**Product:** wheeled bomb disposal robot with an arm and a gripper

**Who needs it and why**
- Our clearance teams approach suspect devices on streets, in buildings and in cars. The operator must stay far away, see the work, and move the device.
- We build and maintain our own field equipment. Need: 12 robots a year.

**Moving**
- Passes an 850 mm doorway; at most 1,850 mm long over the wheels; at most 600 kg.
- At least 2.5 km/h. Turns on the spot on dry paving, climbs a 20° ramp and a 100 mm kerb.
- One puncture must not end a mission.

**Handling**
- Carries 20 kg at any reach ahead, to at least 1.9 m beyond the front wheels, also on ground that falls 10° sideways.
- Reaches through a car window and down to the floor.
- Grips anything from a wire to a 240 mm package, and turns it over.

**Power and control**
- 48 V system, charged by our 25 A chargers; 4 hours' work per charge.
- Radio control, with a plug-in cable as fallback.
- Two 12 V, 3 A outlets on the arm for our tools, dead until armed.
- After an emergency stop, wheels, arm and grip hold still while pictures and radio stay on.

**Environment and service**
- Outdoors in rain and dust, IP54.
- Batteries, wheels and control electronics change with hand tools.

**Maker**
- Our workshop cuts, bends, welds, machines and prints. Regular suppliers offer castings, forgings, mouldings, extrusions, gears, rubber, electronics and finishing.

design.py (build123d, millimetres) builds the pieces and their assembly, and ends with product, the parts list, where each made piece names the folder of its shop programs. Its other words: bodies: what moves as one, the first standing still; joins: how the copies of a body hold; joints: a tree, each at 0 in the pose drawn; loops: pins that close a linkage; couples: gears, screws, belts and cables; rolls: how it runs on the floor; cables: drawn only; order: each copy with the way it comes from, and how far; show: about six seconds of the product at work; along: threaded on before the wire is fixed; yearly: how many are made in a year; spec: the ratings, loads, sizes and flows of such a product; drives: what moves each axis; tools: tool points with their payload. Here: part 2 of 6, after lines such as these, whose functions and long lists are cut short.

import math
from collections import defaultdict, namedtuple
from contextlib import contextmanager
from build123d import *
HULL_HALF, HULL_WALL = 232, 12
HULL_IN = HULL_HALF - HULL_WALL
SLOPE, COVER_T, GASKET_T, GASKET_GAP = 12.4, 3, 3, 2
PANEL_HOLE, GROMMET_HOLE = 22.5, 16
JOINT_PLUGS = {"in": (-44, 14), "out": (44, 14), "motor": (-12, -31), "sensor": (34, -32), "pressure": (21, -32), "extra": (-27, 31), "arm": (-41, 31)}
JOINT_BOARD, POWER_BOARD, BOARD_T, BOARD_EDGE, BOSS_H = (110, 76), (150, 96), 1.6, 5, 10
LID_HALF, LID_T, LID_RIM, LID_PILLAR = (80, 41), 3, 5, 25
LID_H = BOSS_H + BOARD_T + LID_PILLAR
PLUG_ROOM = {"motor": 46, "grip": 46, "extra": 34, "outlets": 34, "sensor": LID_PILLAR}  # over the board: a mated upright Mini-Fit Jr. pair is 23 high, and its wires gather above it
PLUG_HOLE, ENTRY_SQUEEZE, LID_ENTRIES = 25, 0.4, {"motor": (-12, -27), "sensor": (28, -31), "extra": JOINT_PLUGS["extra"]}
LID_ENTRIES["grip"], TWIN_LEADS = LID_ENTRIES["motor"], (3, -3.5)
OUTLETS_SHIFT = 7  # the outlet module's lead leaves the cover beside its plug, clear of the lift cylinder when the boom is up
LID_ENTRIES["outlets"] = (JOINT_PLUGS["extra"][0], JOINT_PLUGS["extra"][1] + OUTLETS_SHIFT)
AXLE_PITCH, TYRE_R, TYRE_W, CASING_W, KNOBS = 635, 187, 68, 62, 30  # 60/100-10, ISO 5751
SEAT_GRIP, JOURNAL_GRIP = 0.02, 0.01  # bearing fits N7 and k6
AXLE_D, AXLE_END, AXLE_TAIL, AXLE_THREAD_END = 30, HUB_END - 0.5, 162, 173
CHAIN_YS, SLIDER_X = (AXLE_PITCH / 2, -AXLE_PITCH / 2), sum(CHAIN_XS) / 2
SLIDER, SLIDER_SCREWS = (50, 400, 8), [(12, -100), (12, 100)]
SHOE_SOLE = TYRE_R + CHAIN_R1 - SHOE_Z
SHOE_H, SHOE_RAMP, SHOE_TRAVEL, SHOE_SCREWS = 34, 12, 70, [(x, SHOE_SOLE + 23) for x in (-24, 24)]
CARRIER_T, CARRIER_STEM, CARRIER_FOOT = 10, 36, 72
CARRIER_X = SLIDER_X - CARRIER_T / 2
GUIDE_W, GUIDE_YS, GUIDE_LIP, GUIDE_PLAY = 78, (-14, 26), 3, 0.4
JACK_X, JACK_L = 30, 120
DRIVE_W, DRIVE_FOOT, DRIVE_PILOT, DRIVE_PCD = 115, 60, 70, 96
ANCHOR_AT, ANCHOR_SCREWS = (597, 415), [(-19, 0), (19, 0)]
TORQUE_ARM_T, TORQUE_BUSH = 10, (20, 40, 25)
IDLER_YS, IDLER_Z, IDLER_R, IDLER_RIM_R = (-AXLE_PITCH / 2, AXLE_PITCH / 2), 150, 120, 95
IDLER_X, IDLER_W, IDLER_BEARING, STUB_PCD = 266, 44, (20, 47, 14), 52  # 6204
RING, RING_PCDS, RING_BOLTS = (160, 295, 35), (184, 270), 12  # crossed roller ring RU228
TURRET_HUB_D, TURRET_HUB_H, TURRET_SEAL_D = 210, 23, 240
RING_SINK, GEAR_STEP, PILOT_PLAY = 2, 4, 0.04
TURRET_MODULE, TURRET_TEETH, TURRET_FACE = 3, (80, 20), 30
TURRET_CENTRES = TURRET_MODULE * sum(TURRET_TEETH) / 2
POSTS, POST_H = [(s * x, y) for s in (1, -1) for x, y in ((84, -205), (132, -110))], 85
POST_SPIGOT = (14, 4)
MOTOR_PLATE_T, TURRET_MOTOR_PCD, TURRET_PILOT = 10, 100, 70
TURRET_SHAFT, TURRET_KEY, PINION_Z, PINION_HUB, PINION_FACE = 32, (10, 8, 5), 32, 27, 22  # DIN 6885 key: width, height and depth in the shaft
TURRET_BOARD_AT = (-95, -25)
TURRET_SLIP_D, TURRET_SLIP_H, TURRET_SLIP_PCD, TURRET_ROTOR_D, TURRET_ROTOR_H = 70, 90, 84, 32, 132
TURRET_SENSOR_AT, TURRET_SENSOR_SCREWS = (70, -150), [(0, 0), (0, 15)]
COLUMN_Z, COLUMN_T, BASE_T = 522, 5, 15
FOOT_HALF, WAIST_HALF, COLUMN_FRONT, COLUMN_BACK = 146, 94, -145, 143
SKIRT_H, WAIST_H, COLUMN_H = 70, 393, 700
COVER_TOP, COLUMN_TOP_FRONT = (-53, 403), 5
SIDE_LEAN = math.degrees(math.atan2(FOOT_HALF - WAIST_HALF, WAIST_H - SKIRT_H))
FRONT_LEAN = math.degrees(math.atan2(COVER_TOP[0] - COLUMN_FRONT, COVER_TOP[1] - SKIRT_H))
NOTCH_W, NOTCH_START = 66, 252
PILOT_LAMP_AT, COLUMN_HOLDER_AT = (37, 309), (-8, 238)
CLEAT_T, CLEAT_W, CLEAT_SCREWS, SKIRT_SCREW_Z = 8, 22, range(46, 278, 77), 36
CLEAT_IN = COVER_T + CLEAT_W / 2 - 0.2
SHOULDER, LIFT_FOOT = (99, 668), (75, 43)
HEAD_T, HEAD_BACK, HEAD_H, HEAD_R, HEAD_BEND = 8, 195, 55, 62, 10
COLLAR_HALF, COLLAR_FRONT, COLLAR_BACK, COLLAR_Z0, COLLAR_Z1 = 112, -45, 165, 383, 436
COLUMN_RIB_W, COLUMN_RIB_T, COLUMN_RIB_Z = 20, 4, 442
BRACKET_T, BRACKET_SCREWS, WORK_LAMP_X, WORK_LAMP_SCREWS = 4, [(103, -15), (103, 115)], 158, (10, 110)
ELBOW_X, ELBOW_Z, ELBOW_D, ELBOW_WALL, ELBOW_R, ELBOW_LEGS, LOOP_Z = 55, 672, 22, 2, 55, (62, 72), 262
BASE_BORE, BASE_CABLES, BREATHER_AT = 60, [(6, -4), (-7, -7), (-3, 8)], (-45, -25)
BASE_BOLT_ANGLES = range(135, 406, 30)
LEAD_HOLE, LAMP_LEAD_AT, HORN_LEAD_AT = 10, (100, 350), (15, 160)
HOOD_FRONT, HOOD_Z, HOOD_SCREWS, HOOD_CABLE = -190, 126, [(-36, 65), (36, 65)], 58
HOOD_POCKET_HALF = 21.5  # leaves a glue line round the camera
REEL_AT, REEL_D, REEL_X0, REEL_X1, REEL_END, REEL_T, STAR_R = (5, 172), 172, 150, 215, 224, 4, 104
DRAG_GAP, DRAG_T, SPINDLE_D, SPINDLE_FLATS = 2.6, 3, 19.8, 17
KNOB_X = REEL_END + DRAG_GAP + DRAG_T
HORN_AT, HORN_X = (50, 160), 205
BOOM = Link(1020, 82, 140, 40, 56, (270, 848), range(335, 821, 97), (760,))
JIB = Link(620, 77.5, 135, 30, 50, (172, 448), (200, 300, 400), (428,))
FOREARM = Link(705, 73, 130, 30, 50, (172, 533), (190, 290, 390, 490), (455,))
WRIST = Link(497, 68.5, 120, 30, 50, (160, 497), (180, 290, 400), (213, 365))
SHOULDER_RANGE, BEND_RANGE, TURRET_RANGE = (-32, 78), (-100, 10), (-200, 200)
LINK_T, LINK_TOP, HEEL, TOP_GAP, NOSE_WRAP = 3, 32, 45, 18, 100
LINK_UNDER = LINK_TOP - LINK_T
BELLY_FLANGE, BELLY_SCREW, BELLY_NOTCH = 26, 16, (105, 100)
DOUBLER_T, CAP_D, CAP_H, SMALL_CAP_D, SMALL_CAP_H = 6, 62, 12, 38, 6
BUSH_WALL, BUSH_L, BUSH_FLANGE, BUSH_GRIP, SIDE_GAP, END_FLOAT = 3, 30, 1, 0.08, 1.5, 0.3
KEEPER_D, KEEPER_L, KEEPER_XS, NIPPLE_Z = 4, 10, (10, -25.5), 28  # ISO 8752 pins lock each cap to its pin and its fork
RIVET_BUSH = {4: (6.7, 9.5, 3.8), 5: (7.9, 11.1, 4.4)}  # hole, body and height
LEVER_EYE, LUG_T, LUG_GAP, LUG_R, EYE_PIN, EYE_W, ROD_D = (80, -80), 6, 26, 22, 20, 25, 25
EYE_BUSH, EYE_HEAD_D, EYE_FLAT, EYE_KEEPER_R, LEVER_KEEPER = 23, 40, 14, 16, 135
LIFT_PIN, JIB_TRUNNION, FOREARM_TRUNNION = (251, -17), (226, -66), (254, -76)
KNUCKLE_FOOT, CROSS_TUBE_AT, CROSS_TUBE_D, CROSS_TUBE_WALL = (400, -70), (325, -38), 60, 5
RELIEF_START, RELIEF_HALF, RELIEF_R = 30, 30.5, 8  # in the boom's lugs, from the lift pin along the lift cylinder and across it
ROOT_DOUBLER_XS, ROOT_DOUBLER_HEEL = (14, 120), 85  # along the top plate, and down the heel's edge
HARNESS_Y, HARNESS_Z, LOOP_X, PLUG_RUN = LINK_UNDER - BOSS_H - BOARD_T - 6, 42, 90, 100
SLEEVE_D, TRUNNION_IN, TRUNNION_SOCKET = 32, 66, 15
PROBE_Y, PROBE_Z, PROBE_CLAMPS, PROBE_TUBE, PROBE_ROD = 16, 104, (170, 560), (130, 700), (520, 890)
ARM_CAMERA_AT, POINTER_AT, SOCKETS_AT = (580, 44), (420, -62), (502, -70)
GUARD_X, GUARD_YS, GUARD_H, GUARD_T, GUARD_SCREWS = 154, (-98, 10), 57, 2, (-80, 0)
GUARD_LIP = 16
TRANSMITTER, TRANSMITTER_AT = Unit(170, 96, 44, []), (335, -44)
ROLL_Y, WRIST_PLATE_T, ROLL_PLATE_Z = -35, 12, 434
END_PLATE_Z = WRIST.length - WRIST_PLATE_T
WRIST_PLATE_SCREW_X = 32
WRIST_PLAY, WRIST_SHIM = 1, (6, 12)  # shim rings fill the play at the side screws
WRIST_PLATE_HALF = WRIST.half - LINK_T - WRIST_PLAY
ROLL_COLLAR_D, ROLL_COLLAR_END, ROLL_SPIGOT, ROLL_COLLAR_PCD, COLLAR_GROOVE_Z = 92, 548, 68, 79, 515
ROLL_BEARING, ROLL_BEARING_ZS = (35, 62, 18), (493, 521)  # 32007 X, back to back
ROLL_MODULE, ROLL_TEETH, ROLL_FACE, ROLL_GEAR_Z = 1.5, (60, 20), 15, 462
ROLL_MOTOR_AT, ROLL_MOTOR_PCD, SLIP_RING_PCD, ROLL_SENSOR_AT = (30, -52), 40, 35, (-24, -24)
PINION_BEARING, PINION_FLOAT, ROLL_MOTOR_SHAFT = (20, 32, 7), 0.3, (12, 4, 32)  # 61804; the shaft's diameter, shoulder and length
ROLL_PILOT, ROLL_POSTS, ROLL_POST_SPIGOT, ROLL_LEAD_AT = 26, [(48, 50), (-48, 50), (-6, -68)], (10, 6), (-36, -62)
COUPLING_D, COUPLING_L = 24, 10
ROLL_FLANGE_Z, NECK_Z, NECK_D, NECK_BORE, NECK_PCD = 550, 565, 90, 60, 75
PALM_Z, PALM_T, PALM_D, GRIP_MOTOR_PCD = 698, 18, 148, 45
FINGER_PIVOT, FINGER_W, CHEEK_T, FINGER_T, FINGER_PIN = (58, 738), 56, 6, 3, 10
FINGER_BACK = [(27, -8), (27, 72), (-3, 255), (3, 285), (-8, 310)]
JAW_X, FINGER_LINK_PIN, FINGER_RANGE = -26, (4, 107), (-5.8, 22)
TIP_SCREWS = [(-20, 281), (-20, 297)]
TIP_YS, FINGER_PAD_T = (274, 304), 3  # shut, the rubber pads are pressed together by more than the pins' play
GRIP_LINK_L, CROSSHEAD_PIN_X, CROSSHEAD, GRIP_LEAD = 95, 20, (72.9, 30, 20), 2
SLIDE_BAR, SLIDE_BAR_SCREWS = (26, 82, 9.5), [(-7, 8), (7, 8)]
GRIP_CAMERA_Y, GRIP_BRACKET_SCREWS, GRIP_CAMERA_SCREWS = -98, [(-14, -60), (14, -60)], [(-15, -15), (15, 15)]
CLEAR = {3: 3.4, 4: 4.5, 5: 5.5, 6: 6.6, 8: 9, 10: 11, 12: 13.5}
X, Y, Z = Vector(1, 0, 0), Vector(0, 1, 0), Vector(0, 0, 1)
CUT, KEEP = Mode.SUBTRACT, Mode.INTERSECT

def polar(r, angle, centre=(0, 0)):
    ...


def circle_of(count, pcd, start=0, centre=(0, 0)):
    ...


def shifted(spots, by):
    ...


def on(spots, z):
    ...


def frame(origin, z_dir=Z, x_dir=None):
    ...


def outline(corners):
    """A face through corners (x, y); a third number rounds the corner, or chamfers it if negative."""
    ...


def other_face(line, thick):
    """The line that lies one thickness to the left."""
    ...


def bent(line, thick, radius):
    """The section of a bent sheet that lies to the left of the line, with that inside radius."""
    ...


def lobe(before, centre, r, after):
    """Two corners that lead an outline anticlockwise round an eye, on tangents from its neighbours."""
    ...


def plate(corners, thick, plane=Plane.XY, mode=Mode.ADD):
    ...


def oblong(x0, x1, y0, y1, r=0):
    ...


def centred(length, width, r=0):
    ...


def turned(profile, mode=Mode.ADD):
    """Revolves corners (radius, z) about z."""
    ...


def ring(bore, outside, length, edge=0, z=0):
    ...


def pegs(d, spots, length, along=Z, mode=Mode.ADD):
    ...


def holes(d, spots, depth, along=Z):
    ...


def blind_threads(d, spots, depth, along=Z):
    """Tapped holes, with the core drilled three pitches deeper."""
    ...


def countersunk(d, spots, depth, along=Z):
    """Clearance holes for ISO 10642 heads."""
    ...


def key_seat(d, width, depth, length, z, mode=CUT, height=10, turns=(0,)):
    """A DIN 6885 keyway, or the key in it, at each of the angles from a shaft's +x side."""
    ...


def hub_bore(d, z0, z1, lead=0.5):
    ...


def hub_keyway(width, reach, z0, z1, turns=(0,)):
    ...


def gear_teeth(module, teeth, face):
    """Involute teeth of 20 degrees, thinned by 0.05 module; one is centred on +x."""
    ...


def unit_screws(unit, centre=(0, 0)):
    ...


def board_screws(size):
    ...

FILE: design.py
def make_shoe_carrier():
    """Its 70 of travel take up 17 of chain, the 1% of wear at which a sealed chain is changed."""
    foot, stem, shoulder = CARRIER_FOOT / 2, CARRIER_STEM / 2, SHOE_SOLE + SHOE_H
    edge = [(foot, SHOE_SOLE + SHOE_RAMP, 4), (foot, shoulder, 1), (stem, shoulder, 0.5), (stem, SHOE_TRAVEL + GUIDE_YS[1], 2)]
    with BuildPart() as part:
        plate(edge + [(-x, *rest) for x, *rest in edge[::-1]], CARRIER_T)
        plate(centred(CLEAR[10], SHOE_TRAVEL + CLEAR[10], CLEAR[10] / 2), CARRIER_T, Plane(origin=(0, SHOE_TRAVEL / 2, 0)), CUT)
        holes(8, SHOE_SCREWS, CARRIER_T)
    return part.part


def make_carrier_guide():
    """Its groove takes the shoe's drag, and its two jack screws the chain's push; the bolt only keeps the carrier in the groove."""
    groove, face = (CARRIER_STEM + GUIDE_PLAY) / 2, CARRIER_X - GUIDE_LIP
    with BuildPart() as part:
        plate(oblong(-GUIDE_W / 2, GUIDE_W / 2, *GUIDE_YS), HULL_IN - face, Plane.XY.offset(face))
        plate(oblong(-groove, groove, *GUIDE_YS), GUIDE_LIP + CARRIER_T, Plane.XY.offset(face), CUT)
        holes(CLEAR[10], [(0, 0, face)], HULL_IN - face)
        holes(8, [(s * JACK_X, GUIDE_YS[0], SLIDER_X) for s in (1, -1)], GUIDE_YS[1] - GUIDE_YS[0], Y)
    return part.part


def make_chain_slider():
    """Carries a chain's lower run clear of the floor."""
    with BuildPart() as part:
        plate(centred(*SLIDER[:2], 5), SLIDER[2])
        countersunk(5, on(SLIDER_SCREWS, SLIDER[2]), SLIDER[2], -Z)
    return part.part


DRIVE_SCREWS = circle_of(6, DRIVE_PCD, 30)
TORQUE_EYE = (ANCHOR_AT[1] - TYRE_R, AXLE_PITCH - ANCHOR_AT[0])


def make_torque_arm():
    """The drive unit rides on its axle, and only this arm ties it to the hull; x points up."""
    rear, front = (80, -18, 60), (70, 42, 60)
    with BuildPart() as part:
        plate([rear, *lobe(rear, TORQUE_EYE, TORQUE_BUSH[1] / 2 + 9, front), front, *lobe(front, (0, 0), DRIVE_FOOT, rear)], TORQUE_ARM_T)
        holes(DRIVE_PILOT + 0.5, [(0, 0)], TORQUE_ARM_T)
        holes(CLEAR[8], DRIVE_SCREWS, TORQUE_ARM_T)
        holes(TORQUE_BUSH[1] - BUSH_GRIP, [TORQUE_EYE], TORQUE_ARM_T)
    return part.part


def make_torque_anchor():
    r, shoulder, groove = TORQUE_BUSH[0] / 2 - 0.03, AXLE_TAIL + TORQUE_BUSH[2] + 1, AXLE_TAIL - 1
    with BuildPart() as part:
        turned([(0, groove - 4.5), (8, groove - 4.5, -0.8), (8, groove - 1.35), (6, groove - 1.35), (6, groove), (r, groove, -1), (r, shoulder),  # DIN 6799 12
                (13, shoulder, -0.5), (13, HULL_IN - 14, 1.5), (28, HULL_IN - 14, -1), (28, HULL_IN, -0.5), (0, HULL_IN)])
        holes(8, on(ANCHOR_SCREWS, HULL_IN), 14, -Z)
    return part.part


def make_idler_stub():
    r, end = IDLER_BEARING[0] / 2, IDLER_X + IDLER_W
    with BuildPart() as part:
        turned([(0, HULL_HALF - 8), (10, HULL_HALF - 8, -1), (10, HULL_HALF), (35, HULL_HALF, -0.5), (35, HULL_HALF + 10, -1), (13, HULL_HALF + 10, 3),
                (13, IDLER_X, -0.5), (r, IDLER_X), (r, end, -1), (0, end)])
        holes(CLEAR[8], on(circle_of(4, STUB_PCD, 45), HULL_HALF), 10)
        blind_threads(8, [(0, 0, end)], 18, -Z)
    return part.part


IDLER_DISH, IDLER_DISH_DEPTHS, IDLER_WINDOW, IDLER_WINDOW_PCD = (34, 86), (20, 14), 46, 120


def make_idler_wheel():
    seat, width = (IDLER_BEARING[1] - SEAT_GRIP) / 2, IDLER_BEARING[2]
    with BuildPart() as part:
        turned([(seat, 0, -0.5), (IDLER_RIM_R, 0, -1), (IDLER_RIM_R, IDLER_W, -1), (seat, IDLER_W, -0.5), (seat, IDLER_W - width), (seat - 3, IDLER_W - width), (seat - 3, width), (seat, width)])
        for span in ((0, IDLER_DISH_DEPTHS[0]), (IDLER_W - IDLER_DISH_DEPTHS[1], IDLER_W)):
            turned(oblong(*IDLER_DISH, *span), CUT)
        holes(IDLER_WINDOW, circle_of(3, IDLER_WINDOW_PCD), IDLER_W)
    return part.part


def make_idler_cap():
    with BuildPart() as part:
        turned([(0, 0), (13, 0), (13, 1), (25, 1, -0.5), (25, 7, -2), (0, 7)])
        countersunk(8, [(0, 0, 7)], 7, -Z)
    return part.part


# ---------------------------------------------------------------- turret drive
BASE_BOLTS = [polar(RING_PCDS[0] / 2, angle) for angle in BASE_BOLT_ANGLES]


def make_turret_hub():
    with BuildPart() as part:
        turned([(70, -4, -1), (RING[0] / 2 - 0.03, -4, -1), (RING[0] / 2 - 0.03, 0), (TURRET_HUB_D / 2, 0, -1), (TURRET_HUB_D / 2, TURRET_HUB_H, -1), (70, TURRET_HUB_H, -1)])
        holes(10, circle_of(RING_BOLTS, RING_PCDS[0]) + BASE_BOLTS, TURRET_HUB_H)
    return part.part


def make_turret_gear():
    face = TURRET_FACE + GEAR_STEP
    with BuildPart() as part:
        gear_teeth(TURRET_MODULE, TURRET_TEETH[0], TURRET_FACE)
        turned([(0, TURRET_FACE), (105, TURRET_FACE), (105, face), (RING[0] / 2 - 0.03, face), (RING[0] / 2 - 0.03, face + 4, -1), (0, face + 4)])
        holes(140, [(0, 0)], face + 4)
        holes(CLEAR[10], circle_of(RING_BOLTS, RING_PCDS[0]), face)
    return part.part


def make_turret_pinion():
    with BuildPart() as part:
        gear_teeth(TURRET_MODULE, TURRET_TEETH[1], PINION_FACE)
        pegs(51, [(0, 0)], PINION_HUB, -Z)
        hub_bore(TURRET_SHAFT, -PINION_HUB, PINION_FACE)
        hub_keyway(TURRET_KEY[0], TURRET_SHAFT / 2 + 3.3, -PINION_HUB, PINION_FACE)
    return part.part


def make_motor_post(d, height, spigot, thread):
    """The spigots at its ends set the gears' centre distance."""
    r, reach = (spigot[0] - PILOT_PLAY) / 2, spigot[1]
    with BuildPart() as part:
        turned([(0, -reach), (r, -reach, -0.5), (r, 0), (d / 2, 0, -0.5), (d / 2, height, -0.5), (r, height), (r, height + reach, -0.5), (0, height + reach)])
        blind_threads(thread, [(0, 0, -reach)], 2.75 * thread)
        blind_threads(thread, [(0, 0, height + reach)], 2.75 * thread, -Z)
    return part.part


def make_turret_motor_plate():
    motor = (0, -TURRET_CENTRES)
    with BuildPart() as part:
        plate([(-96, -222, 15), (96, -222, 15), (156, -104, 18), (45, 52, 15), (-150, 52, 12), (-150, -116, 15)], MOTOR_PLATE_T)
        holes(TURRET_PILOT + PILOT_PLAY, [motor], MOTOR_PLATE_T)
        countersunk(10, on(circle_of(4, TURRET_MOTOR_PCD, 45, motor), MOTOR_PLATE_T), MOTOR_PLATE_T, -Z)
        holes(POST_SPIGOT[0], POSTS, MOTOR_PLATE_T)
        holes(50, [(0, 0)], MOTOR_PLATE_T)
        holes(4, circle_of(4, TURRET_SLIP_PCD, 45), MOTOR_PLATE_T)
        holes(3, shifted(board_screws(JOINT_BOARD[::-1]), TURRET_BOARD_AT) + shifted(TURRET_SENSOR_SCREWS, TURRET_SENSOR_AT), MOTOR_PLATE_T)
    return part.part


# ---------------------------------------------------------------- column
COLUMN_LINE = [(FOOT_HALF, 0), (FOOT_HALF, SKIRT_H), (WAIST_HALF, WAIST_H), (WAIST_HALF, COLUMN_H)]
FRONT_PLANE = Plane(origin=(0, COLUMN_FRONT, SKIRT_H), x_dir=X, z_dir=(0, *polar(1, 180 - FRONT_LEAN)))


def side_x(z):
    return FOOT_HALF - (z - SKIRT_H) * math.tan(math.radians(SIDE_LEAN))


def side_plane(side):
    """The leaning face of a column side: x runs up its front edge, z points out."""
    out_x, out_z = polar(1, SIDE_LEAN)
    edge = Vector(-side * math.tan(math.radians(SIDE_LEAN)), math.tan(math.radians(FRONT_LEAN)), 1)
    return Plane(origin=(side * FOOT_HALF, COLUMN_FRONT, SKIRT_H), x_dir=edge, z_dir=(side * out_x, 0, out_z))


def between_sides(gap, top):
    edge = other_face(COLUMN_LINE, COLUMN_T + gap)
    edge = [edge[0], (*edge[1], 6), (*edge[2], 6 + COLUMN_T), (edge[3][0], top)]
    return edge + [(-x, *rest) for x, *rest in edge[::-1]]


def make_column_base():
    with BuildPart() as part:
        plate(oblong(COLUMN_T - FOOT_HALF, FOOT_HALF - COLUMN_T, COLUMN_FRONT + COLUMN_T, COLUMN_BACK - COLUMN_T), BASE_T)
        holes(BASE_BORE, [(0, 0)], BASE_T)
        holes(CLEAR[10], BASE_BOLTS, BASE_T)
        holes(12, [BREATHER_AT], BASE_T)  # M12 x 1.5
    return part.part


def make_column_side(side):
    face, (post_y, post_z) = side_plane(1), REEL_AT if side > 0 else HORN_AT
    with BuildPart() as part:
        plate(bent(COLUMN_LINE, COLUMN_T, 6), COLUMN_BACK - COLUMN_FRONT, Plane.XZ.offset(-COLUMN_BACK))
        plate([(COLUMN_FRONT, SKIRT_H + 1), COVER_TOP, (COLUMN_TOP_FRONT, COLUMN_H), (COLUMN_FRONT, COLUMN_H)], FOOT_HALF, Plane.YZ, CUT)
        holes(BOOM.pin + 0.6, [(WAIST_HALF, *SHOULDER)], COLUMN_T, -X)
        holes(6, [(FOOT_HALF, COLUMN_FRONT + COVER_T + CLEAT_W / 2, SKIRT_SCREW_Z)], COLUMN_T, -X)
        holes(6, [face.from_local_coords((up, -CLEAT_IN, 0)) for up in CLEAT_SCREWS], COLUMN_T, -face.z_dir)
        holes(21.2, [(side_x(post_z + 0.4), post_y, post_z + 0.4)], COLUMN_T, -face.z_dir)
        holes(LEAD_HOLE, [(side_x(z), y, z) for y, z in [LAMP_LEAD_AT] + [HORN_LEAD_AT] * (side < 0)], COLUMN_T, -face.z_dir)
        if side > 0:
            for d, (y, z) in ((GROMMET_HOLE, PILOT_LAMP_AT), (CLEAR[5], COLUMN_HOLDER_AT)):
                holes(d, [(side_x(z), y, z)], COLUMN_T, -face.z_dir)
        else:
            mirror(about=Plane.YZ, mode=Mode.REPLACE)
    return part.part


def make_column_back():
    with BuildPart() as part:
        plate(between_sides(0, COLUMN_H - COLUMN_T), COLUMN_T)
        holes(PANEL_HOLE, [(ELBOW_X, LOOP_Z)], COLUMN_T)
    return part.part


def make_column_front_rib():
    foot = COVER_TOP[0] + (COLUMN_TOP_FRONT - COVER_TOP[0]) * (COLUMN_RIB_Z - COVER_TOP[1]) / (COLUMN_H - COVER_TOP[1])
    with BuildPart() as part:
        plate([(foot, COLUMN_RIB_Z), (foot + COLUMN_RIB_W, COLUMN_RIB_Z), (COLUMN_TOP_FRONT + COLUMN_RIB_W, COLUMN_H), (COLUMN_TOP_FRONT, COLUMN_H)], COLUMN_RIB_T)
    return part.part


def make_column_rear_rib():
    with BuildPart() as part:
        plate(oblong(COLUMN_BACK - COLUMN_RIB_W, COLUMN_BACK, COLUMN_RIB_Z, SHOULDER[1]), COLUMN_RIB_T)
        holes(2 * HEAD_R + 1, [SHOULDER], COLUMN_RIB_T)
    return part.part


def make_column_cover():
    line = [(COLUMN_FRONT, 2), (COLUMN_FRONT, SKIRT_H), COVER_TOP]
    with BuildPart() as part:
        plate(bent(line[::-1], COVER_T, 4), 2 * FOOT_HALF, Plane.YZ.offset(-FOOT_HALF))
        plate(between_sides(0.7, COLUMN_H), -2 * COLUMN_FRONT, Plane.XZ, KEEP)
        plate(oblong(-NOTCH_W / 2, NOTCH_W / 2, NOTCH_START, COLUMN_H, NOTCH_W / 2), COVER_T, FRONT_PLANE.offset(-COVER_T), CUT)
        holes(CLEAR[4], [FRONT_PLANE.from_local_coords(spot) for spot in on(HOOD_SCREWS, 0)], COVER_T, -FRONT_PLANE.z_dir)
        holes(GROMMET_HOLE, [FRONT_PLANE.from_local_coords((0, HOOD_CABLE, 0))], COVER_T, -FRONT_PLANE.z_dir)
    return part.part


def make_cleat(screws):
    with BuildPart() as part:
        plate(oblong(screws[0] - 15, screws[-1] + 15, -CLEAT_W / 2, CLEAT_W / 2), CLEAT_T)
        holes(5, [(x, 0) for x in screws], CLEAT_T)
    return part.part


def make_column_head():
    half, front = WAIST_HALF + HEAD_T, SHOULDER[0] - HEAD_R
    with BuildPart() as part:
        with BuildSketch(Plane.YZ):
            with Locations(SHOULDER):
                Circle(HEAD_R)
            add(outline(oblong(SHOULDER[0], HEAD_BACK, COLUMN_H - HEAD_H, COLUMN_H)))
        extrude(amount=half, both=True)
        plate(bent([(half, front - 1), (half, HEAD_BACK), (-half, HEAD_BACK), (-half, front - 1)], HEAD_T, HEAD_BEND), COLUMN_H, mode=KEEP)
        holes(BOOM.pin, [(-half, *SHOULDER)], 2 * half, X)
        holes(KEEPER_D, [(-half, SHOULDER[0], SHOULDER[1] + KEEPER_XS[1])], 2 * half, X)
        holes(ELBOW_D + 0.2, [(ELBOW_X, HEAD_BACK, ELBOW_Z)], HEAD_T, -Y)
    return part.part


WINDER_SOCKET_AT = (-40, 165)


def make_head_lid():
    back = HEAD_BACK - HEAD_T
    with BuildPart() as part:
        plate([(-WAIST_HALF + COLUMN_T, COLUMN_BACK - COLUMN_T), (WAIST_HALF - COLUMN_T, COLUMN_BACK - COLUMN_T), (WAIST_HALF - COLUMN_T, COLUMN_BACK), (WAIST_HALF, COLUMN_BACK),
               (WAIST_HALF, back, HEAD_BEND), (-WAIST_HALF, back, HEAD_BEND), (-WAIST_HALF, COLUMN_BACK), (-WAIST_HALF + COLUMN_T, COLUMN_BACK)], COLUMN_T)
        holes(PANEL_HOLE, [WINDER_SOCKET_AT], COLUMN_T)
    return part.part


def make_collar_band():
    with BuildPart() as part:
        plate(bent([(COLLAR_HALF, COLLAR_FRONT), (COLLAR_HALF, COLLAR_BACK), (-COLLAR_HALF, COLLAR_BACK), (-COLLAR_HALF, COLLAR_FRONT)], COVER_T, 4), COLLAR_Z1 - COLLAR_Z0 - COLUMN_T)
    return part.part


def make_collar_shelf():
    edge = [(WAIST_HALF, COLUMN_BACK), (WAIST_HALF, COLLAR_FRONT), (COLLAR_HALF, COLLAR_FRONT), (COLLAR_HALF, COLLAR_BACK, 4 + COVER_T)]
    with BuildPart() as part:
        plate(edge + [(-x, *rest) for x, *rest in edge[::-1]], COLUMN_T)
        holes(5, [(s * x, y) for s in (1, -1) for x, y in BRACKET_SCREWS], COLUMN_T)
    return part.part


def make_lamp_bracket():
    with BuildPart() as part:
        plate(oblong(WAIST_HALF + 2, WORK_LAMP_X + 18, COLLAR_FRONT + 5, COLLAR_BACK - 15, 4), BRACKET_T)
        holes(CLEAR[5], BRACKET_SCREWS + [(WORK_LAMP_X, y) for y in WORK_LAMP_SCREWS], BRACKET_T)
    return part.part


def make_cable_elbow():
    out, down = ELBOW_LEGS
    with BuildPart() as part:
        with BuildLine(Plane.YZ) as path:
            FilletPolyline((0, 0), (out + ELBOW_R, 0), (out + ELBOW_R, -down - ELBOW_R), radius=ELBOW_R)
        with BuildSketch(Plane.XZ):
            Circle(ELBOW_D / 2)
            Circle(ELBOW_D / 2 - ELBOW_WALL, mode=CUT)
        sweep(path=path.wire())
    return part.part


def make_column_lug():
    """Carries the lift cylinder's tail pin at the origin."""
    heel, toe = ((x, BASE_T - LIFT_FOOT[1]) for x in (-40, 40))
    with BuildPart() as part:
        plate([heel, toe, *lobe(toe, (0, 0), LUG_R, heel)], LUG_T)
        holes(EYE_PIN, [(0, 0)], LUG_T)
        holes(KEEPER_D, [polar(EYE_KEEPER_R, 0)], LUG_T)
    return part.part


def make_camera_hood():
    with BuildPart() as part:
        loft([Plane.XZ.offset(-HOOD_FRONT) * outline(oblong(-37, 37, HOOD_Z - 36, HOOD_Z + 35, 3)), Plane.XZ.offset(105) * outline(oblong(-55, 55, HOOD_Z - 36, HOOD_Z + 64, 3))], ruled=True)
        split(bisect_by=FRONT_PLANE)
        plate(oblong(-HOOD_POCKET_HALF, HOOD_POCKET_HALF, HOOD_Z - HOOD_POCKET_HALF, HOOD_Z + HOOD_POCKET_HALF), -HOOD_FRONT - 6, Plane.XZ, CUT)
        holes(31, [(0, HOOD_FRONT, HOOD_Z)], 6, Y)
        holes(5, [FRONT_PLANE.from_local_coords(spot) for spot in on(HOOD_SCREWS, 0)], 11, FRONT_PLANE.z_dir)
    return part.part


def make_reel_spindle():
    r, neck = SPINDLE_D / 2, KNOB_X - 0.8
    with BuildPart() as part:
        turned([(0, 120), (10, 120, -1), (10, 133), (18, 133, -0.5), (18, REEL_X0, -0.5), (r, REEL_X0), (r, neck, -0.5), (6.5, neck), (6.5, neck + 4),
                (8, neck + 4), (8, REEL_END + 33, -1.5), (0, REEL_END + 33)])
        for s in (1, -1):
            plate(oblong(*sorted((s * SPINDLE_FLATS / 2, s * r)), -r, r), neck - REEL_END, Plane.XY.offset(REEL_END + 1), CUT)
    return part.part


def make_drag_washer():
    """Keyed on the spindle's flats, it takes the brake's torque off the knob."""
    with BuildPart() as part:
        with BuildSketch():
            Circle(19)
            with BuildSketch(mode=CUT):
                Circle(SPINDLE_D / 2 + 0.3)
                Rectangle(SPINDLE_FLATS + 0.3, 2 * SPINDLE_D, mode=KEEP)
        extrude(amount=DRAG_T)
    return part.part


def make_reel_hub():
    with BuildPart() as part:
        turned([(10, REEL_X0, -0.5), (20, REEL_X0, -0.5), (20, REEL_X0 + REEL_T), (30, REEL_X0 + REEL_T), (30, REEL_X1 - REEL_T), (20, REEL_X1 - REEL_T), (20, REEL_END, -0.5), (10, REEL_END, -0.5)])
    return part.part


def make_reel_flange():
    with BuildPart() as part:
        ring(40.3, REEL_D, REEL_T)
    return part.part


def make_reel_washer():
    with BuildPart() as part:
        ring(20.4, 38, 3)
    return part.part


def make_reel_knob():
    with BuildPart() as part:
        turned([(0, 0), (18, 0, -0.5), (18, 7), (22, 7), (22, 72, 6), (0, 72)])
        blind_threads(16, [(0, 0)], 34)
    return part.part


def make_reel_star():
    with BuildPart() as part:
        plate([corner for k in range(5) for corner in ((*polar(STAR_R + 14, 72 * k), 7), (*polar(42, 72 * k + 36), 12))], 5)
        holes(36.3, [(0, 0)], 5)
    return part.part


def make_horn_post():
    with BuildPart() as part:
        turned([(0, 122), (10, 122, -1), (10, 134), (13, 134), (13, HORN_X - 3, -0.5), (0, HORN_X - 3)])
        blind_threads(8, [(0, 0, HORN_X - 3)], 18, -Z)
    return part.part


# ---------------------------------------------------------------- arm
def belly_screws(link):
    return [(x, BELLY_SCREW - link.depth) for x in link.screws]


def link_side(link, forked=True):
    """A side plate: round about its own pivot, with the heel cut back so that it folds into the link before."""
    end = link.length + LINK_TOP
    far = [(end, -link.depth, 35), (end, LINK_TOP, LINK_TOP)] if forked else [(link.length, -link.depth), (link.length, LINK_TOP)]
    heel = (HEEL, -link.depth, 25)
    plate([heel, *far, *lobe(far[1], (0, 0), LINK_TOP, heel)], LINK_T)
    holes(link.boss + 0.3, [(0, 0)], LINK_T)
    holes(CLEAR[5], belly_screws(link), LINK_T)
    if forked:
        holes(JIB.pin + 0.6, [(link.length, 0)], LINK_T)


def make_boom_side():
    with BuildPart() as part:
        link_side(BOOM)
        holes(SLEEVE_D + 0.3, [LIFT_PIN], LINK_T)
    return part.part


def make_jib_side():
    with BuildPart() as part:
        link_side(JIB)
        holes(SLEEVE_D + 0.3, [JIB_TRUNNION], LINK_T)
    return part.part


POINTER_SCREWS, SOCKETS_SCREWS, ARM_CAMERA_SCREWS = [(-14, 15), (14, 15)], [(-41, 0), (41, 0)], [(-30, 0), (55, 0)]


def make_forearm_side(side):
    with BuildPart() as part:
        link_side(FOREARM)
        holes(SLEEVE_D + 0.3, [FOREARM_TRUNNION], LINK_T)
        if side > 0:
            holes(RIVET_BUSH[4][0], shifted(POINTER_SCREWS, POINTER_AT) + shifted(SOCKETS_SCREWS, SOCKETS_AT), LINK_T)
            holes(LEAD_HOLE, [POINTER_AT, SOCKETS_AT], LINK_T)
        else:
            holes(RIVET_BUSH[5][0], [(x, PROBE_Y) for x in PROBE_CLAMPS], LINK_T)
    return part.part


def make_wrist_side(side):
    with BuildPart() as part:
        link_side(WRIST, forked=False)
        holes(6, [(END_PLATE_Z + WRIST_PLATE_T / 2, y) for y in GUARD_SCREWS], LINK_T)
        if side > 0:
            holes(RIVET_BUSH[5][0], [(GUARD_X + 8, y) for y in GUARD_SCREWS], LINK_T)
            holes(RIVET_BUSH[4][0], unit_screws(TRANSMITTER, TRANSMITTER_AT), LINK_T)
            holes(GROMMET_HOLE, [TRANSMITTER_AT], LINK_T)
    return part.part

def make_link_top(link):
    """The top plate, rolled round the pivot so that the joint stays shut as it bends."""
    end, inside = link.length - (0 if link is WRIST else TOP_GAP), link.half - LINK_T
    corner = (-LINK_TOP * math.tan(math.radians(NOSE_WRAP / 2)), LINK_TOP)
    with BuildPart() as part:
        plate(bent([(end, LINK_TOP), corner, polar(3 - corner[0], 180 + NOSE_WRAP, corner)], LINK_T, LINK_UNDER), 2 * inside, Plane.XY.offset(-inside))
        if link is FOREARM:
            holes(RIVET_BUSH[5][0], [(x, LINK_TOP, z) for x, z in shifted(ARM_CAMERA_SCREWS, ARM_CAMERA_AT)], LINK_T, -Y)
            holes(LEAD_HOLE, [(ARM_CAMERA_AT[0], LINK_TOP, ARM_CAMERA_AT[1])], LINK_T, -Y)
        if link is WRIST:
            holes(CLEAR[5], [(x + WRIST_PLATE_T / 2, LINK_TOP, s * WRIST_PLATE_SCREW_X) for x in (ROLL_PLATE_Z, END_PLATE_Z) for s in (1, -1)], LINK_T, -Y)
    return part.part


def make_belly(link):
    inside, lip = link.half - LINK_T, BELLY_FLANGE - link.depth
    with BuildPart() as part:
        plate(bent([(lip, inside), (-link.depth, inside), (-link.depth, -inside), (lip, -inside)], LINK_T, 3), link.belly[1] - link.belly[0], Plane.YZ.offset(link.belly[0]))
        holes(RIVET_BUSH[5][0], on(belly_screws(link), -inside), 2 * inside)
        if link is BOOM:
            plate(centred(2 * BELLY_NOTCH[0], BELLY_NOTCH[1], BELLY_NOTCH[1] / 2), LINK_T, Plane(origin=(link.belly[0], -link.depth, 0), x_dir=X, z_dir=Y), CUT)
    return part.part


def make_top_rail(link):
    with BuildPart() as part:
        plate(oblong(50, link.length - 40, -15, 15, 4), DOUBLER_T)
    return part.part


def make_doubler(tailed):
    """Stiffens a link's fork round the pivot; it is plug welded through the arc slots."""
    tail = [(-330, LINK_TOP), (-330, 24), (-112, -2, 20), (-84, -72, 20), (-122, -108, 3), (-62, -92, 40)] if tailed else [(-112, LINK_TOP, 5), (-112, -45, 90), (-45, -118, 70)]
    with BuildPart() as part:
        plate([(LINK_TOP, LINK_TOP, LINK_TOP), *tail, (LINK_TOP, -104 if tailed else -118, 25)], DOUBLER_T)
        holes(JIB.pin, [(0, 0)], DOUBLER_T)
        holes(KEEPER_D, [(KEEPER_XS[1], 0)], DOUBLER_T)
        with BuildSketch():
            for r, start, span in ((50, 172, 32), (50, 232, 32), (78, 172, 14), (78, 204, 14), (78, 236, 14), (78, 266, 12)):
                SlotArc(Edge.make_three_point_arc(*[polar(r, start + k * span / 2) for k in range(3)]), 11)
        extrude(amount=DOUBLER_T, mode=CUT)
    return part.part


def make_root_doubler():
    """Welded all round inside a jib side, flush with its heel, it passes the jib's twist into the boss."""
    start, end = ROOT_DOUBLER_XS
    facing = math.degrees(math.atan2(-JIB.depth, HEEL) - math.acos(LINK_TOP / math.hypot(HEEL, JIB.depth)))
    horn = polar(LINK_TOP, facing)
    with BuildPart() as part:
        plate([(end, LINK_UNDER), (start, LINK_UNDER), (start, 0), (0, 0), horn, (*polar(ROOT_DOUBLER_HEEL, facing + 90, horn), 15)], DOUBLER_T)
        holes(JIB.boss + 0.3, [(0, 0)], DOUBLER_T)
    return part.part


def make_lever():
    root, top = (-8, -20), (125, LINK_UNDER)
    with BuildPart() as part:
        plate([top, (14, LINK_UNDER), (14, 0), root, *lobe(root, LEVER_EYE, LUG_R, top)], LUG_T)
        holes(JIB.boss + 0.2, [(0, 0)], LUG_T)
        holes(EYE_PIN, [LEVER_EYE], LUG_T)
        holes(KEEPER_D, [polar(EYE_KEEPER_R, LEVER_KEEPER, LEVER_EYE)], LUG_T)
    return part.part


def make_boom_lug():
    """One of two webs that bear the lift pin beside the rod's eye and the knuckle cylinder's tail, and pass both loads to the cross tube.
    A relief takes the end of the lift cylinder's barrel when the boom is down."""
    to_foot = Vector(SHOULDER[0] - LIFT_FOOT[0], LIFT_FOOT[1] - SHOULDER[1]).rotate(Axis.Z, -SHOULDER_RANGE[0]) - Vector(*LIFT_PIN)
    heel, keel, toe = (LIFT_PIN[0] - 28, LIFT_PIN[1] - 20, 26), (CROSS_TUBE_AT[0] - 14, CROSS_TUBE_AT[1] - 42, 40), (KNUCKLE_FOOT[0] + 24, LINK_UNDER)
    with BuildPart() as part:
        plate([toe, (heel[0], LINK_UNDER), heel, keel, *lobe(keel, KNUCKLE_FOOT, LUG_R, toe)], LUG_T)
        plate(oblong(RELIEF_START, BOOM.depth, -RELIEF_HALF, RELIEF_HALF, RELIEF_R), LUG_T, Plane(origin=LIFT_PIN, x_dir=to_foot), CUT)
        holes(SLEEVE_D + 0.3, [LIFT_PIN], LUG_T)
        holes(CROSS_TUBE_D + 0.4, [CROSS_TUBE_AT], LUG_T)
        holes(EYE_PIN, [KNUCKLE_FOOT], LUG_T)
        holes(KEEPER_D, [polar(EYE_KEEPER_R, 90, KNUCKLE_FOOT)], LUG_T)
    return part.part


def make_cross_tube():
    inside = BOOM.half - LINK_T
    with BuildPart() as part:
        ring(CROSS_TUBE_D - 2 * CROSS_TUBE_WALL, CROSS_TUBE_D, 2 * inside, z=-inside)
        holes(4, [(0, -CROSS_TUBE_D / 2, 0)], 2 * CROSS_TUBE_WALL, Y)  # vent
    return part.part


def boss_half(link):
    return WAIST_HALF - COLUMN_T - SIDE_GAP if link is BOOM else link.half


def pin_half(link):
    return END_FLOAT + (WAIST_HALF + HEAD_T if link is BOOM else link.half + SIDE_GAP + LINK_T + DOUBLER_T)


def make_boss(link):
    with BuildPart() as part:
        half, seat = boss_half(link), link.pin / 2 + BUSH_WALL
        turned([(link.boss / 2, half, -1.5), (seat, half, -0.8), (seat, -half, -0.8), (link.boss / 2, -half, -1.5)])
        holes(6, [(0, 0, NIPPLE_Z)], link.boss, -Y)  # for a DIN 71412 nipple
    return part.part


def make_bush(link):
    bore = (link.pin + BUSH_GRIP) / 2  # it closes to the pin's size as it is pressed in
    seat = bore + BUSH_WALL
    with BuildPart() as part:
        turned([(bore, -BUSH_L, -0.5), (seat, -BUSH_L, -0.5), (seat, 0), (link.boss / 2, 0), (link.boss / 2, BUSH_FLANGE), (bore, BUSH_FLANGE, -0.5)])
    return part.part


def make_pivot_pin(d, half, thread, keepers=()):
    with BuildPart() as part:
        turned([(0, -half), (d / 2 - 0.025, -half, -1), (d / 2 - 0.025, half, -1), (0, half)])
        for s in (1, -1):
            blind_threads(thread, [(0, 0, s * half)], 22, Z * -s)
            holes(KEEPER_D, [(x, 0, s * half) for x in keepers], KEEPER_L / 2 + 1.5, Z * -s)
    return part.part


def make_pivot_cap():
    with BuildPart() as part:
        turned([(0, 0), (CAP_D / 2, 0, -0.5), (CAP_D / 2, 6, 2), (16, CAP_H), (0, CAP_H)])
        countersunk(10, [(0, 0, CAP_H)], CAP_H, -Z)
        holes(KEEPER_D, [(x, 0) for x in KEEPER_XS], KEEPER_L / 2 + 1)
    return part.part


def make_small_cap():
    with BuildPart() as part:
        turned([(0, 0), (SMALL_CAP_D / 2, 0, -0.5), (SMALL_CAP_D / 2, SMALL_CAP_H, -2), (0, SMALL_CAP_H)])
        countersunk(8, [(0, 0, SMALL_CAP_H)], SMALL_CAP_H, -Z)
    return part.part


def make_lift_sleeve():
    with BuildPart() as part:
        ring(EYE_PIN, SLEEVE_D, BOOM.half - LUG_GAP / 2, 0.5)
    return part.part


def make_trunnion_boss():
    with BuildPart() as part:
        ring(23, SLEEVE_D, JIB.half - TRUNNION_IN, 0.5)  # seat for an ISO 3547 bush 20 x 23
    return part.part


def make_trunnion_pin():
    tip, head = TRUNNION_IN - 0.5 - TRUNNION_SOCKET, JIB.half + 0.5
    with BuildPart() as part:
        turned([(0, tip), (EYE_PIN / 2 - 0.025, tip, -1), (EYE_PIN / 2 - 0.025, head), (SMALL_CAP_D / 2, head, -0.5), (SMALL_CAP_D / 2, head + SMALL_CAP_H, -2), (0, head + SMALL_CAP_H)])
        countersunk(8, [(0, 0, head + SMALL_CAP_H)], head + SMALL_CAP_H - tip, -Z)
    return part.part


EYE_GRIP = LUG_GAP / 2 + LUG_T


def make_eye_pin():
    """Hardened and ground. A spring pin through its head locks it in the lugs, so that it turns only in the eye's lined bush."""
    r, groove = EYE_PIN / 2 - 0.025, EYE_GRIP + 0.3
    with BuildPart() as part:
        turned([(0, -EYE_GRIP - 3), (EYE_HEAD_D / 2, -EYE_GRIP - 3, -0.5), (EYE_HEAD_D / 2, -EYE_GRIP), (r, -EYE_GRIP), (r, groove, -1), (6, groove), (6, groove + 1.35), (8, groove + 1.35),  # DIN 6799 12
                (8, EYE_GRIP + 4.5, -0.8), (0, EYE_GRIP + 4.5)])
        holes(CLEAR[4], [(EYE_KEEPER_R, 0, -EYE_GRIP)], 3, -Z)
        split(bisect_by=Plane.XZ.offset(-EYE_FLAT))  # the flat passes the column's base screws
    return part.part


def lid_room(out, twin):
    """The outline round a joint board and its harness plugs, or round the wrist's two boards."""
    end = WRIST.boards[1] - WRIST.boards[0] + JOINT_BOARD[0] / 2 + 2 if twin else LID_HALF[0]
    return oblong(-LID_HALF[0] - out, end + out, -LID_HALF[1] - out, LID_HALF[1] + out, 2 + out)


entry_height = lambda lead: BOSS_H + BOARD_T + PLUG_ROOM[lead]


def lid_entries(twin):
    """Each cable entry of a board cover: its lead, its hole, and its place in the inner face."""
    ends = [("harness", frame((s * LID_HALF[0], JOINT_PLUGS["in"][1], LINK_UNDER - HARNESS_Y), X * s)) for s in ((-1,) if twin else (-1, 1))]
    second = WRIST.boards[1] - WRIST.boards[0] if twin else 0
    leads = [("motor", 0), ("sensor", 0), ("extra" if twin else "outlets", second)] + [("grip", second)] * twin
    tops = [(lead, Pos(x, 0, entry_height(lead)) * Pos(*LID_ENTRIES[lead])) for lead, x in leads]
    return [(lead, GROMMET_HOLE if lead in ("sensor", "extra", "outlets") else PLUG_HOLE, place) for lead, place in ends + tops]


def lid_screws(twin):
    return board_screws(JOINT_BOARD) + shifted(board_screws(JOINT_BOARD), (WRIST.boards[1] - WRIST.boards[0], 0)) * twin


def make_board_cover(twin):
    """It stands on the board's pillars, which set the squeeze of its gasket. A tower gives each upright Mini-Fit plug room for its wires."""
    towers = [((d + 3) / 2, OUTLETS_SHIFT * (lead == "outlets"), Plane(place), LID_H - entry_height(lead)) for lead, d, place in lid_entries(twin) if lead not in ("harness", "sensor")]
    with BuildPart() as part:
        plate(lid_room(LID_T, twin), LID_H + LID_T - GASKET_GAP, Plane.XY.offset(GASKET_GAP))
        plate(lid_room(LID_RIM, twin), 1.2, Plane.XY.offset(GASKET_GAP))
        for half, shift, roof, drop in towers:
            out = half + LID_T
            plate(oblong(-out, out, -out - shift, out, 2 + LID_T), 2 * LID_T - drop, roof.offset(drop - LID_T))
            plate(oblong(-half, half, -half - shift, half, 2), -drop, roof.offset(drop), CUT)
        plate(lid_room(0, twin), LID_H, mode=CUT)
        holes(CLEAR[3], on(lid_screws(twin), LID_H), LID_T)
        for _, d, place in lid_entries(twin):
            holes(d, [place.position], LID_T, Plane(place).z_dir)
    return part.part


def make_board_gasket(twin):
    with BuildPart() as part:
        plate(lid_room(LID_RIM, twin), GASKET_T)
        plate(lid_room(0, twin), GASKET_T, mode=CUT)
    return part.part


def make_probe_clamp():
    reach = PROBE_Z - FOREARM.half
    with BuildPart() as part:
        plate([(-11, -reach), (11, -reach), (19, -10, 6), (19, 19, 12), (-19, 19, 12), (-19, -10, 6)], 12, Plane.XY.offset(-6))
        holes(25.4, [(0, 0, -6)], 12)
        holes(CLEAR[5], [(0, 19, 0)], 19 + reach, -Y)
    return part.part


def make_probe_tube():
    with BuildPart() as part:
        ring(20.4, 25, PROBE_TUBE[1] - PROBE_TUBE[0], z=PROBE_TUBE[0])
        holes(CLEAR[5], [(0, 13, z) for z in PROBE_CLAMPS], 26, -Y)
    return part.part


def make_probe_rod():
    with BuildPart() as part:
        ring(16, 20, PROBE_ROD[1] - PROBE_ROD[0], z=PROBE_ROD[0])
        holes(CLEAR[5], [(0, 13, z) for z in PROBE_CLAMPS[1:]], 26, -Y)
    return part.part


def make_wrist_guard():
    end = WRIST.length
    line = [(GUARD_X, 0), (GUARD_X + 22, 0), (GUARD_X + 58, GUARD_H - GUARD_T), (end - 62, GUARD_H - GUARD_T), (end - 18, 0), (end + 2, 0)]
    with BuildPart() as part:
        plate(bent(line, GUARD_T, 3), GUARD_YS[1] - GUARD_YS[0], Plane.XZ.offset(GUARD_YS[0]))
        left, right = -GUARD_YS[1] - GUARD_T - 3, GUARD_T + 3 - GUARD_YS[0]
        lips = [(right, GUARD_H - GUARD_LIP), (right, GUARD_H), (left, GUARD_H), (left, GUARD_H - GUARD_LIP)]
        plate(bent(lips, GUARD_T, 2), line[3][0] - line[2][0] - 12, Plane.YZ.offset(line[2][0] + 6))
        ramp = Vector(line[3][0] - line[4][0], 0, line[3][1])
        plate(oblong(16, 56, 12, 70, 8), GUARD_T, Plane(origin=(line[4][0], 0, 0), x_dir=ramp, z_dir=ramp.cross(Y)).offset(-GUARD_T), CUT)
        holes(6, [(x, -y) for x in (GUARD_X + 8, END_PLATE_Z + WRIST_PLATE_T / 2) for y in GUARD_SCREWS], GUARD_T)
    return part.part


# ---------------------------------------------------------------- wrist roll and gripper
def wrist_plate():
    """Fills the wrist's section, clear of the sides, their welds and the belly's flanges, and takes two screws from the top plate."""
    half, top, bottom = WRIST_PLATE_HALF, LINK_UNDER - ROLL_Y, LINK_T + WRIST_PLAY - WRIST.depth - ROLL_Y
    edge = [(half - 4, bottom, 4), (half - 4, bottom + BELLY_FLANGE), (half, bottom + BELLY_FLANGE), (half, top, -5)]
    plate(edge + [(-x, *rest) for x, *rest in edge[::-1]], WRIST_PLATE_T)
    blind_threads(5, [(s * WRIST_PLATE_SCREW_X, top, WRIST_PLATE_T / 2) for s in (1, -1)], 12, -Y)
    holes(ROLL_POST_SPIGOT[0], ROLL_POSTS, WRIST_PLATE_T)
    holes(GROMMET_HOLE, [ROLL_LEAD_AT], WRIST_PLATE_T)


def make_roll_motor_plate():
    with BuildPart() as part:
        wrist_plate()
        holes(ROLL_PILOT + PILOT_PLAY, [ROLL_MOTOR_AT], WRIST_PLATE_T)
        holes(PINION_BEARING[1] - SEAT_GRIP, on([ROLL_MOTOR_AT], WRIST_PLATE_T), PINION_BEARING[2], -Z)
        holes(CLEAR[4], circle_of(4, ROLL_MOTOR_PCD, 45, ROLL_MOTOR_AT), WRIST_PLATE_T)
        holes(20, [(0, 0)], WRIST_PLATE_T)
        holes(4, circle_of(3, SLIP_RING_PCD, 10), WRIST_PLATE_T)
        holes(8, [ROLL_SENSOR_AT], WRIST_PLATE_T)  # M8 x 1, IEC 60947-5-2
    return part.part


def make_wrist_end_plate():
    with BuildPart() as part:
        wrist_plate()
        holes(ROLL_SPIGOT + PILOT_PLAY, [(0, 0)], WRIST_PLATE_T)
        holes(PINION_BEARING[1] - SEAT_GRIP, [ROLL_MOTOR_AT], PINION_BEARING[2])
        holes(ROLL_PILOT, [ROLL_MOTOR_AT], PINION_BEARING[2] + 1.5)
        holes(CLEAR[5], circle_of(6, ROLL_COLLAR_PCD, 30), WRIST_PLATE_T)
        for s in (1, -1):
            blind_threads(5, [(s * WRIST_PLATE_HALF, y - ROLL_Y, WRIST_PLATE_T / 2) for y in GUARD_SCREWS], 12, X * -s)
    return part.part


def make_roll_collar():
    seat, (first, second), width = (ROLL_BEARING[1] - SEAT_GRIP) / 2, ROLL_BEARING_ZS, ROLL_BEARING[2]
    with BuildPart() as part:
        turned([(seat, first, -0.5), (ROLL_SPIGOT / 2, first, -0.5), (ROLL_SPIGOT / 2, WRIST.length), (ROLL_COLLAR_D / 2, WRIST.length, -0.5), (ROLL_COLLAR_D / 2, ROLL_COLLAR_END, -1),
                (seat, ROLL_COLLAR_END, -0.5), (seat, second), (seat - 2.5, second), (seat - 2.5, first + width), (seat, first + width)])
        blind_threads(5, on(circle_of(6, ROLL_COLLAR_PCD, 30), WRIST.length), 15)
        turned(oblong(ROLL_COLLAR_D / 2 - 1, ROLL_COLLAR_D / 2, COLLAR_GROOVE_Z - 1, COLLAR_GROOVE_Z + 1), CUT)
    return part.part


ROLL_KEY_L, ROLL_KEY_Z, ROLL_TAIL = 20, 479, 452


def make_roll_shaft():
    r, shoulder = (ROLL_BEARING[0] + JOURNAL_GRIP) / 2, ROLL_BEARING_ZS[1] + ROLL_BEARING[2]
    with BuildPart() as part:
        turned([(8, ROLL_TAIL + COUPLING_L + 4, -0.5), (COUPLING_D / 2, ROLL_TAIL + COUPLING_L + 4), (COUPLING_D / 2, ROLL_TAIL, -0.5),
                (r, ROLL_TAIL, -1), (r, ROLL_GEAR_Z), (r - 1.2, ROLL_GEAR_Z), (r - 1.2, ROLL_GEAR_Z + 3), (r, ROLL_GEAR_Z + 3), (r, shoulder),  # M35 x 1.5 for a KM7 nut
                (21, shoulder, -0.5), (21, ROLL_FLANGE_Z, 1), (NECK_D / 2, ROLL_FLANGE_Z, -0.5), (NECK_D / 2, NECK_Z, -1), (NECK_BORE / 2 - 0.03, NECK_Z), (NECK_BORE / 2 - 0.03, NECK_Z + 3, -0.5), (8, NECK_Z + 3, -0.5)])
        key_seat(2 * r, 8, 4, ROLL_KEY_L, ROLL_KEY_Z)
        countersunk(5, on(circle_of(6, NECK_PCD), ROLL_FLANGE_Z), NECK_Z - ROLL_FLANGE_Z)
    return part.part


def make_roll_gear():
    length = ROLL_BEARING_ZS[0] - ROLL_GEAR_Z
    with BuildPart() as part:
        gear_teeth(ROLL_MODULE, ROLL_TEETH[0], ROLL_FACE)
        turned([(0, 0), (26, 0), (26, length - 1), (22, length - 1), (22, length), (0, length)])
        hub_bore(ROLL_BEARING[0] + 0.04, 0, length)
        hub_keyway(8, 20.8, 0, length)
        holes(8, [ROLL_SENSOR_AT], ROLL_FACE)
    return part.part


PINION_SHOULDERS = (ROLL_PLATE_Z + WRIST_PLATE_T - ROLL_GEAR_Z, END_PLATE_Z - PINION_FLOAT - ROLL_GEAR_Z)
PINION_ENDS = (PINION_SHOULDERS[0] - PINION_BEARING[2], PINION_SHOULDERS[1] + PINION_BEARING[2])


def make_roll_pinion():
    """It runs in a bearing in each plate, so that the motor's shaft gives torque only. The far journal slides into its bearing."""
    (start, end), (first, last) = PINION_ENDS, PINION_SHOULDERS
    tight, free = ((PINION_BEARING[0] + grip) / 2 for grip in (JOURNAL_GRIP, -JOURNAL_GRIP))
    with BuildPart() as part:
        gear_teeth(ROLL_MODULE, ROLL_TEETH[1], ROLL_FACE)
        turned([(0, start), (tight, start, -0.5), (tight, first), (11.5, first), (11.5, last), (free, last), (free, end, -0.8), (0, end)])
        hub_bore(ROLL_MOTOR_SHAFT[0], start, end)
        hub_keyway(4, 7.8, start, end)
    return part.part


NECK_CABLE_Z, NECK_HOLE, NECK_GROOVE_Z = 578, 12, 592
NECK_SQUEEZE = 0.75


def make_neck():
    with BuildPart() as part:
        ring(NECK_BORE, NECK_D, PALM_Z - NECK_Z, 1, NECK_Z)
        blind_threads(5, on(circle_of(6, NECK_PCD), NECK_Z), 14)
        blind_threads(5, on(circle_of(6, NECK_PCD, 30), PALM_Z), 14, -Z)
        holes(NECK_HOLE, [(0, NECK_D / 2, NECK_CABLE_Z)], 20, -Y)
        turned(oblong(NECK_D / 2 - 1, NECK_D / 2, NECK_GROOVE_Z - 1, NECK_GROOVE_Z + 1), CUT)
    return part.part


PALM_LUG = (24, FINGER_W - 2 * CHEEK_T - 0.6, FINGER_PIVOT[1] + 12 - PALM_Z)


def make_palm():
    with BuildPart() as part:
        pegs(PALM_D, [(0, 0)], PALM_T)
        for s in (1, -1):
            plate(centred(*PALM_LUG[:2], 2), PALM_LUG[2], Plane(origin=(s * FINGER_PIVOT[0], 0, 0)))
            countersunk(5, [(s * (FINGER_PIVOT[0] + PALM_LUG[0] / 2), y, PALM_T + z) for y, z in SLIDE_BAR_SCREWS], PALM_LUG[0], X * -s)
        holes(FINGER_PIN, [(s * FINGER_PIVOT[0], -FINGER_W / 2, FINGER_PIVOT[1] - PALM_Z) for s in (1, -1)], FINGER_W, Y)
        holes(32, [(0, 0)], PALM_T)
        holes(CLEAR[5], circle_of(6, NECK_PCD, 30) + circle_of(4, GRIP_MOTOR_PCD, 45), PALM_T)
        blind_threads(4, GRIP_BRACKET_SCREWS, 9)
    return part.part


def make_finger_cheek():
    back = bent(FINGER_BACK, FINGER_T, 4)[:len(FINGER_BACK) - 1:-1]
    notch = [(JAW_X, 268), (JAW_X + 17, 251, 14), (JAW_X, 234)]
    teeth = [corner for y in range(228, 170, -12) for corner in ((JAW_X, y), (JAW_X + 4, y - 5), (JAW_X, y - 10))]
    with BuildPart() as part:
        plate([(-18, -18, 18), (14, -18, 6), *back, (JAW_X, back[-1][1], 1), *notch, *teeth, (JAW_X, 160), (-18, 130)], CHEEK_T)
        holes(FINGER_PIN, [(0, 0), FINGER_LINK_PIN], CHEEK_T)
        holes(CLEAR[4], TIP_SCREWS, CHEEK_T)
    return part.part


def make_finger_back():
    knee, wrist = Vector(*FINGER_BACK[1]), Vector(*FINGER_BACK[2])
    face = Plane(origin=wrist, x_dir=knee - wrist, z_dir=Z.cross(wrist - knee))
    with BuildPart() as part:
        plate(bent(FINGER_BACK, FINGER_T, 4), FINGER_W, Plane.XY.offset(-FINGER_W / 2))
        for along in (14, 29, 44):
            plate(oblong(along, along + 5, -20, 20, 2.5), FINGER_T, face, CUT)
    return part.part


def make_finger_tip():
    half = FINGER_W / 2 - CHEEK_T
    with BuildPart() as part:
        plate(oblong(*TIP_YS, -half, half), 12, Plane.YZ.offset(JAW_X))
        for s in (1, -1):
            blind_threads(4, on(TIP_SCREWS, s * half), 8, Z * -s)
    return part.part


def make_finger_pad():
    """It stands proud of the cheeks, so that the jaws shut on a wire, and its rubber holds what the open jaws meet at a slant."""
    with BuildPart() as part:
        plate(centred(TIP_YS[1] - TIP_YS[0], FINGER_W - 2 * CHEEK_T - 1, 2), FINGER_PAD_T)
    return part.part


def make_grip_link():
    with BuildPart() as part:
        plate(oblong(-10, GRIP_LINK_L + 10, -10, 10, 10), CHEEK_T)
        holes(FINGER_PIN, [(0, 0), (GRIP_LINK_L, 0)], CHEEK_T)
    return part.part


def make_crosshead():
    with BuildPart() as part:
        plate(centred(*CROSSHEAD[:2], 2), CROSSHEAD[2], Plane.XY.offset(-CROSSHEAD[2] / 2))
        holes(16, [(0, 0, -CROSSHEAD[2] / 2)], CROSSHEAD[2])
        holes(FINGER_PIN, [(s * CROSSHEAD_PIN_X, -CROSSHEAD[1] / 2, 0) for s in (1, -1)], CROSSHEAD[1], Y)
    return part.part


def make_slide_bar():
    """One on each of the palm's lugs: they take a load across the jaws from the crosshead, so that the screw only pulls."""
    width, length, thick = SLIDE_BAR
    with BuildPart() as part:
        plate(oblong(-width / 2, width / 2, 0.5, length, -1), thick)
        holes(5, SLIDE_BAR_SCREWS, thick)
    return part.part


LINK_GRIP = CROSSHEAD[1] / 2 + 0.4 + CHEEK_T + 0.2


def make_clevis_pin(grip):
    r, groove = FINGER_PIN / 2 - 0.02, grip + 0.2
    with BuildPart() as part:
        turned([(0, -grip - 2), (7.5, -grip - 2, -0.5), (7.5, -grip), (r, -grip), (r, groove), (4, groove), (4, groove + 1.05), (r, groove + 1.05), (r, grip + 4, -0.5), (0, grip + 4)])  # DIN 6799 8
    return part.part


def make_grip_camera_bracket():
    with BuildPart() as part:
        plate(oblong(-23, 23, GRIP_CAMERA_Y - 23, -50, 4), COVER_T)
        holes(CLEAR[4], GRIP_BRACKET_SCREWS, COVER_T)
        holes(CLEAR[3], shifted(GRIP_CAMERA_SCREWS, (0, GRIP_CAMERA_Y)), COVER_T)
        holes(31, [(0, GRIP_CAMERA_Y)], COVER_T)
    return part.part
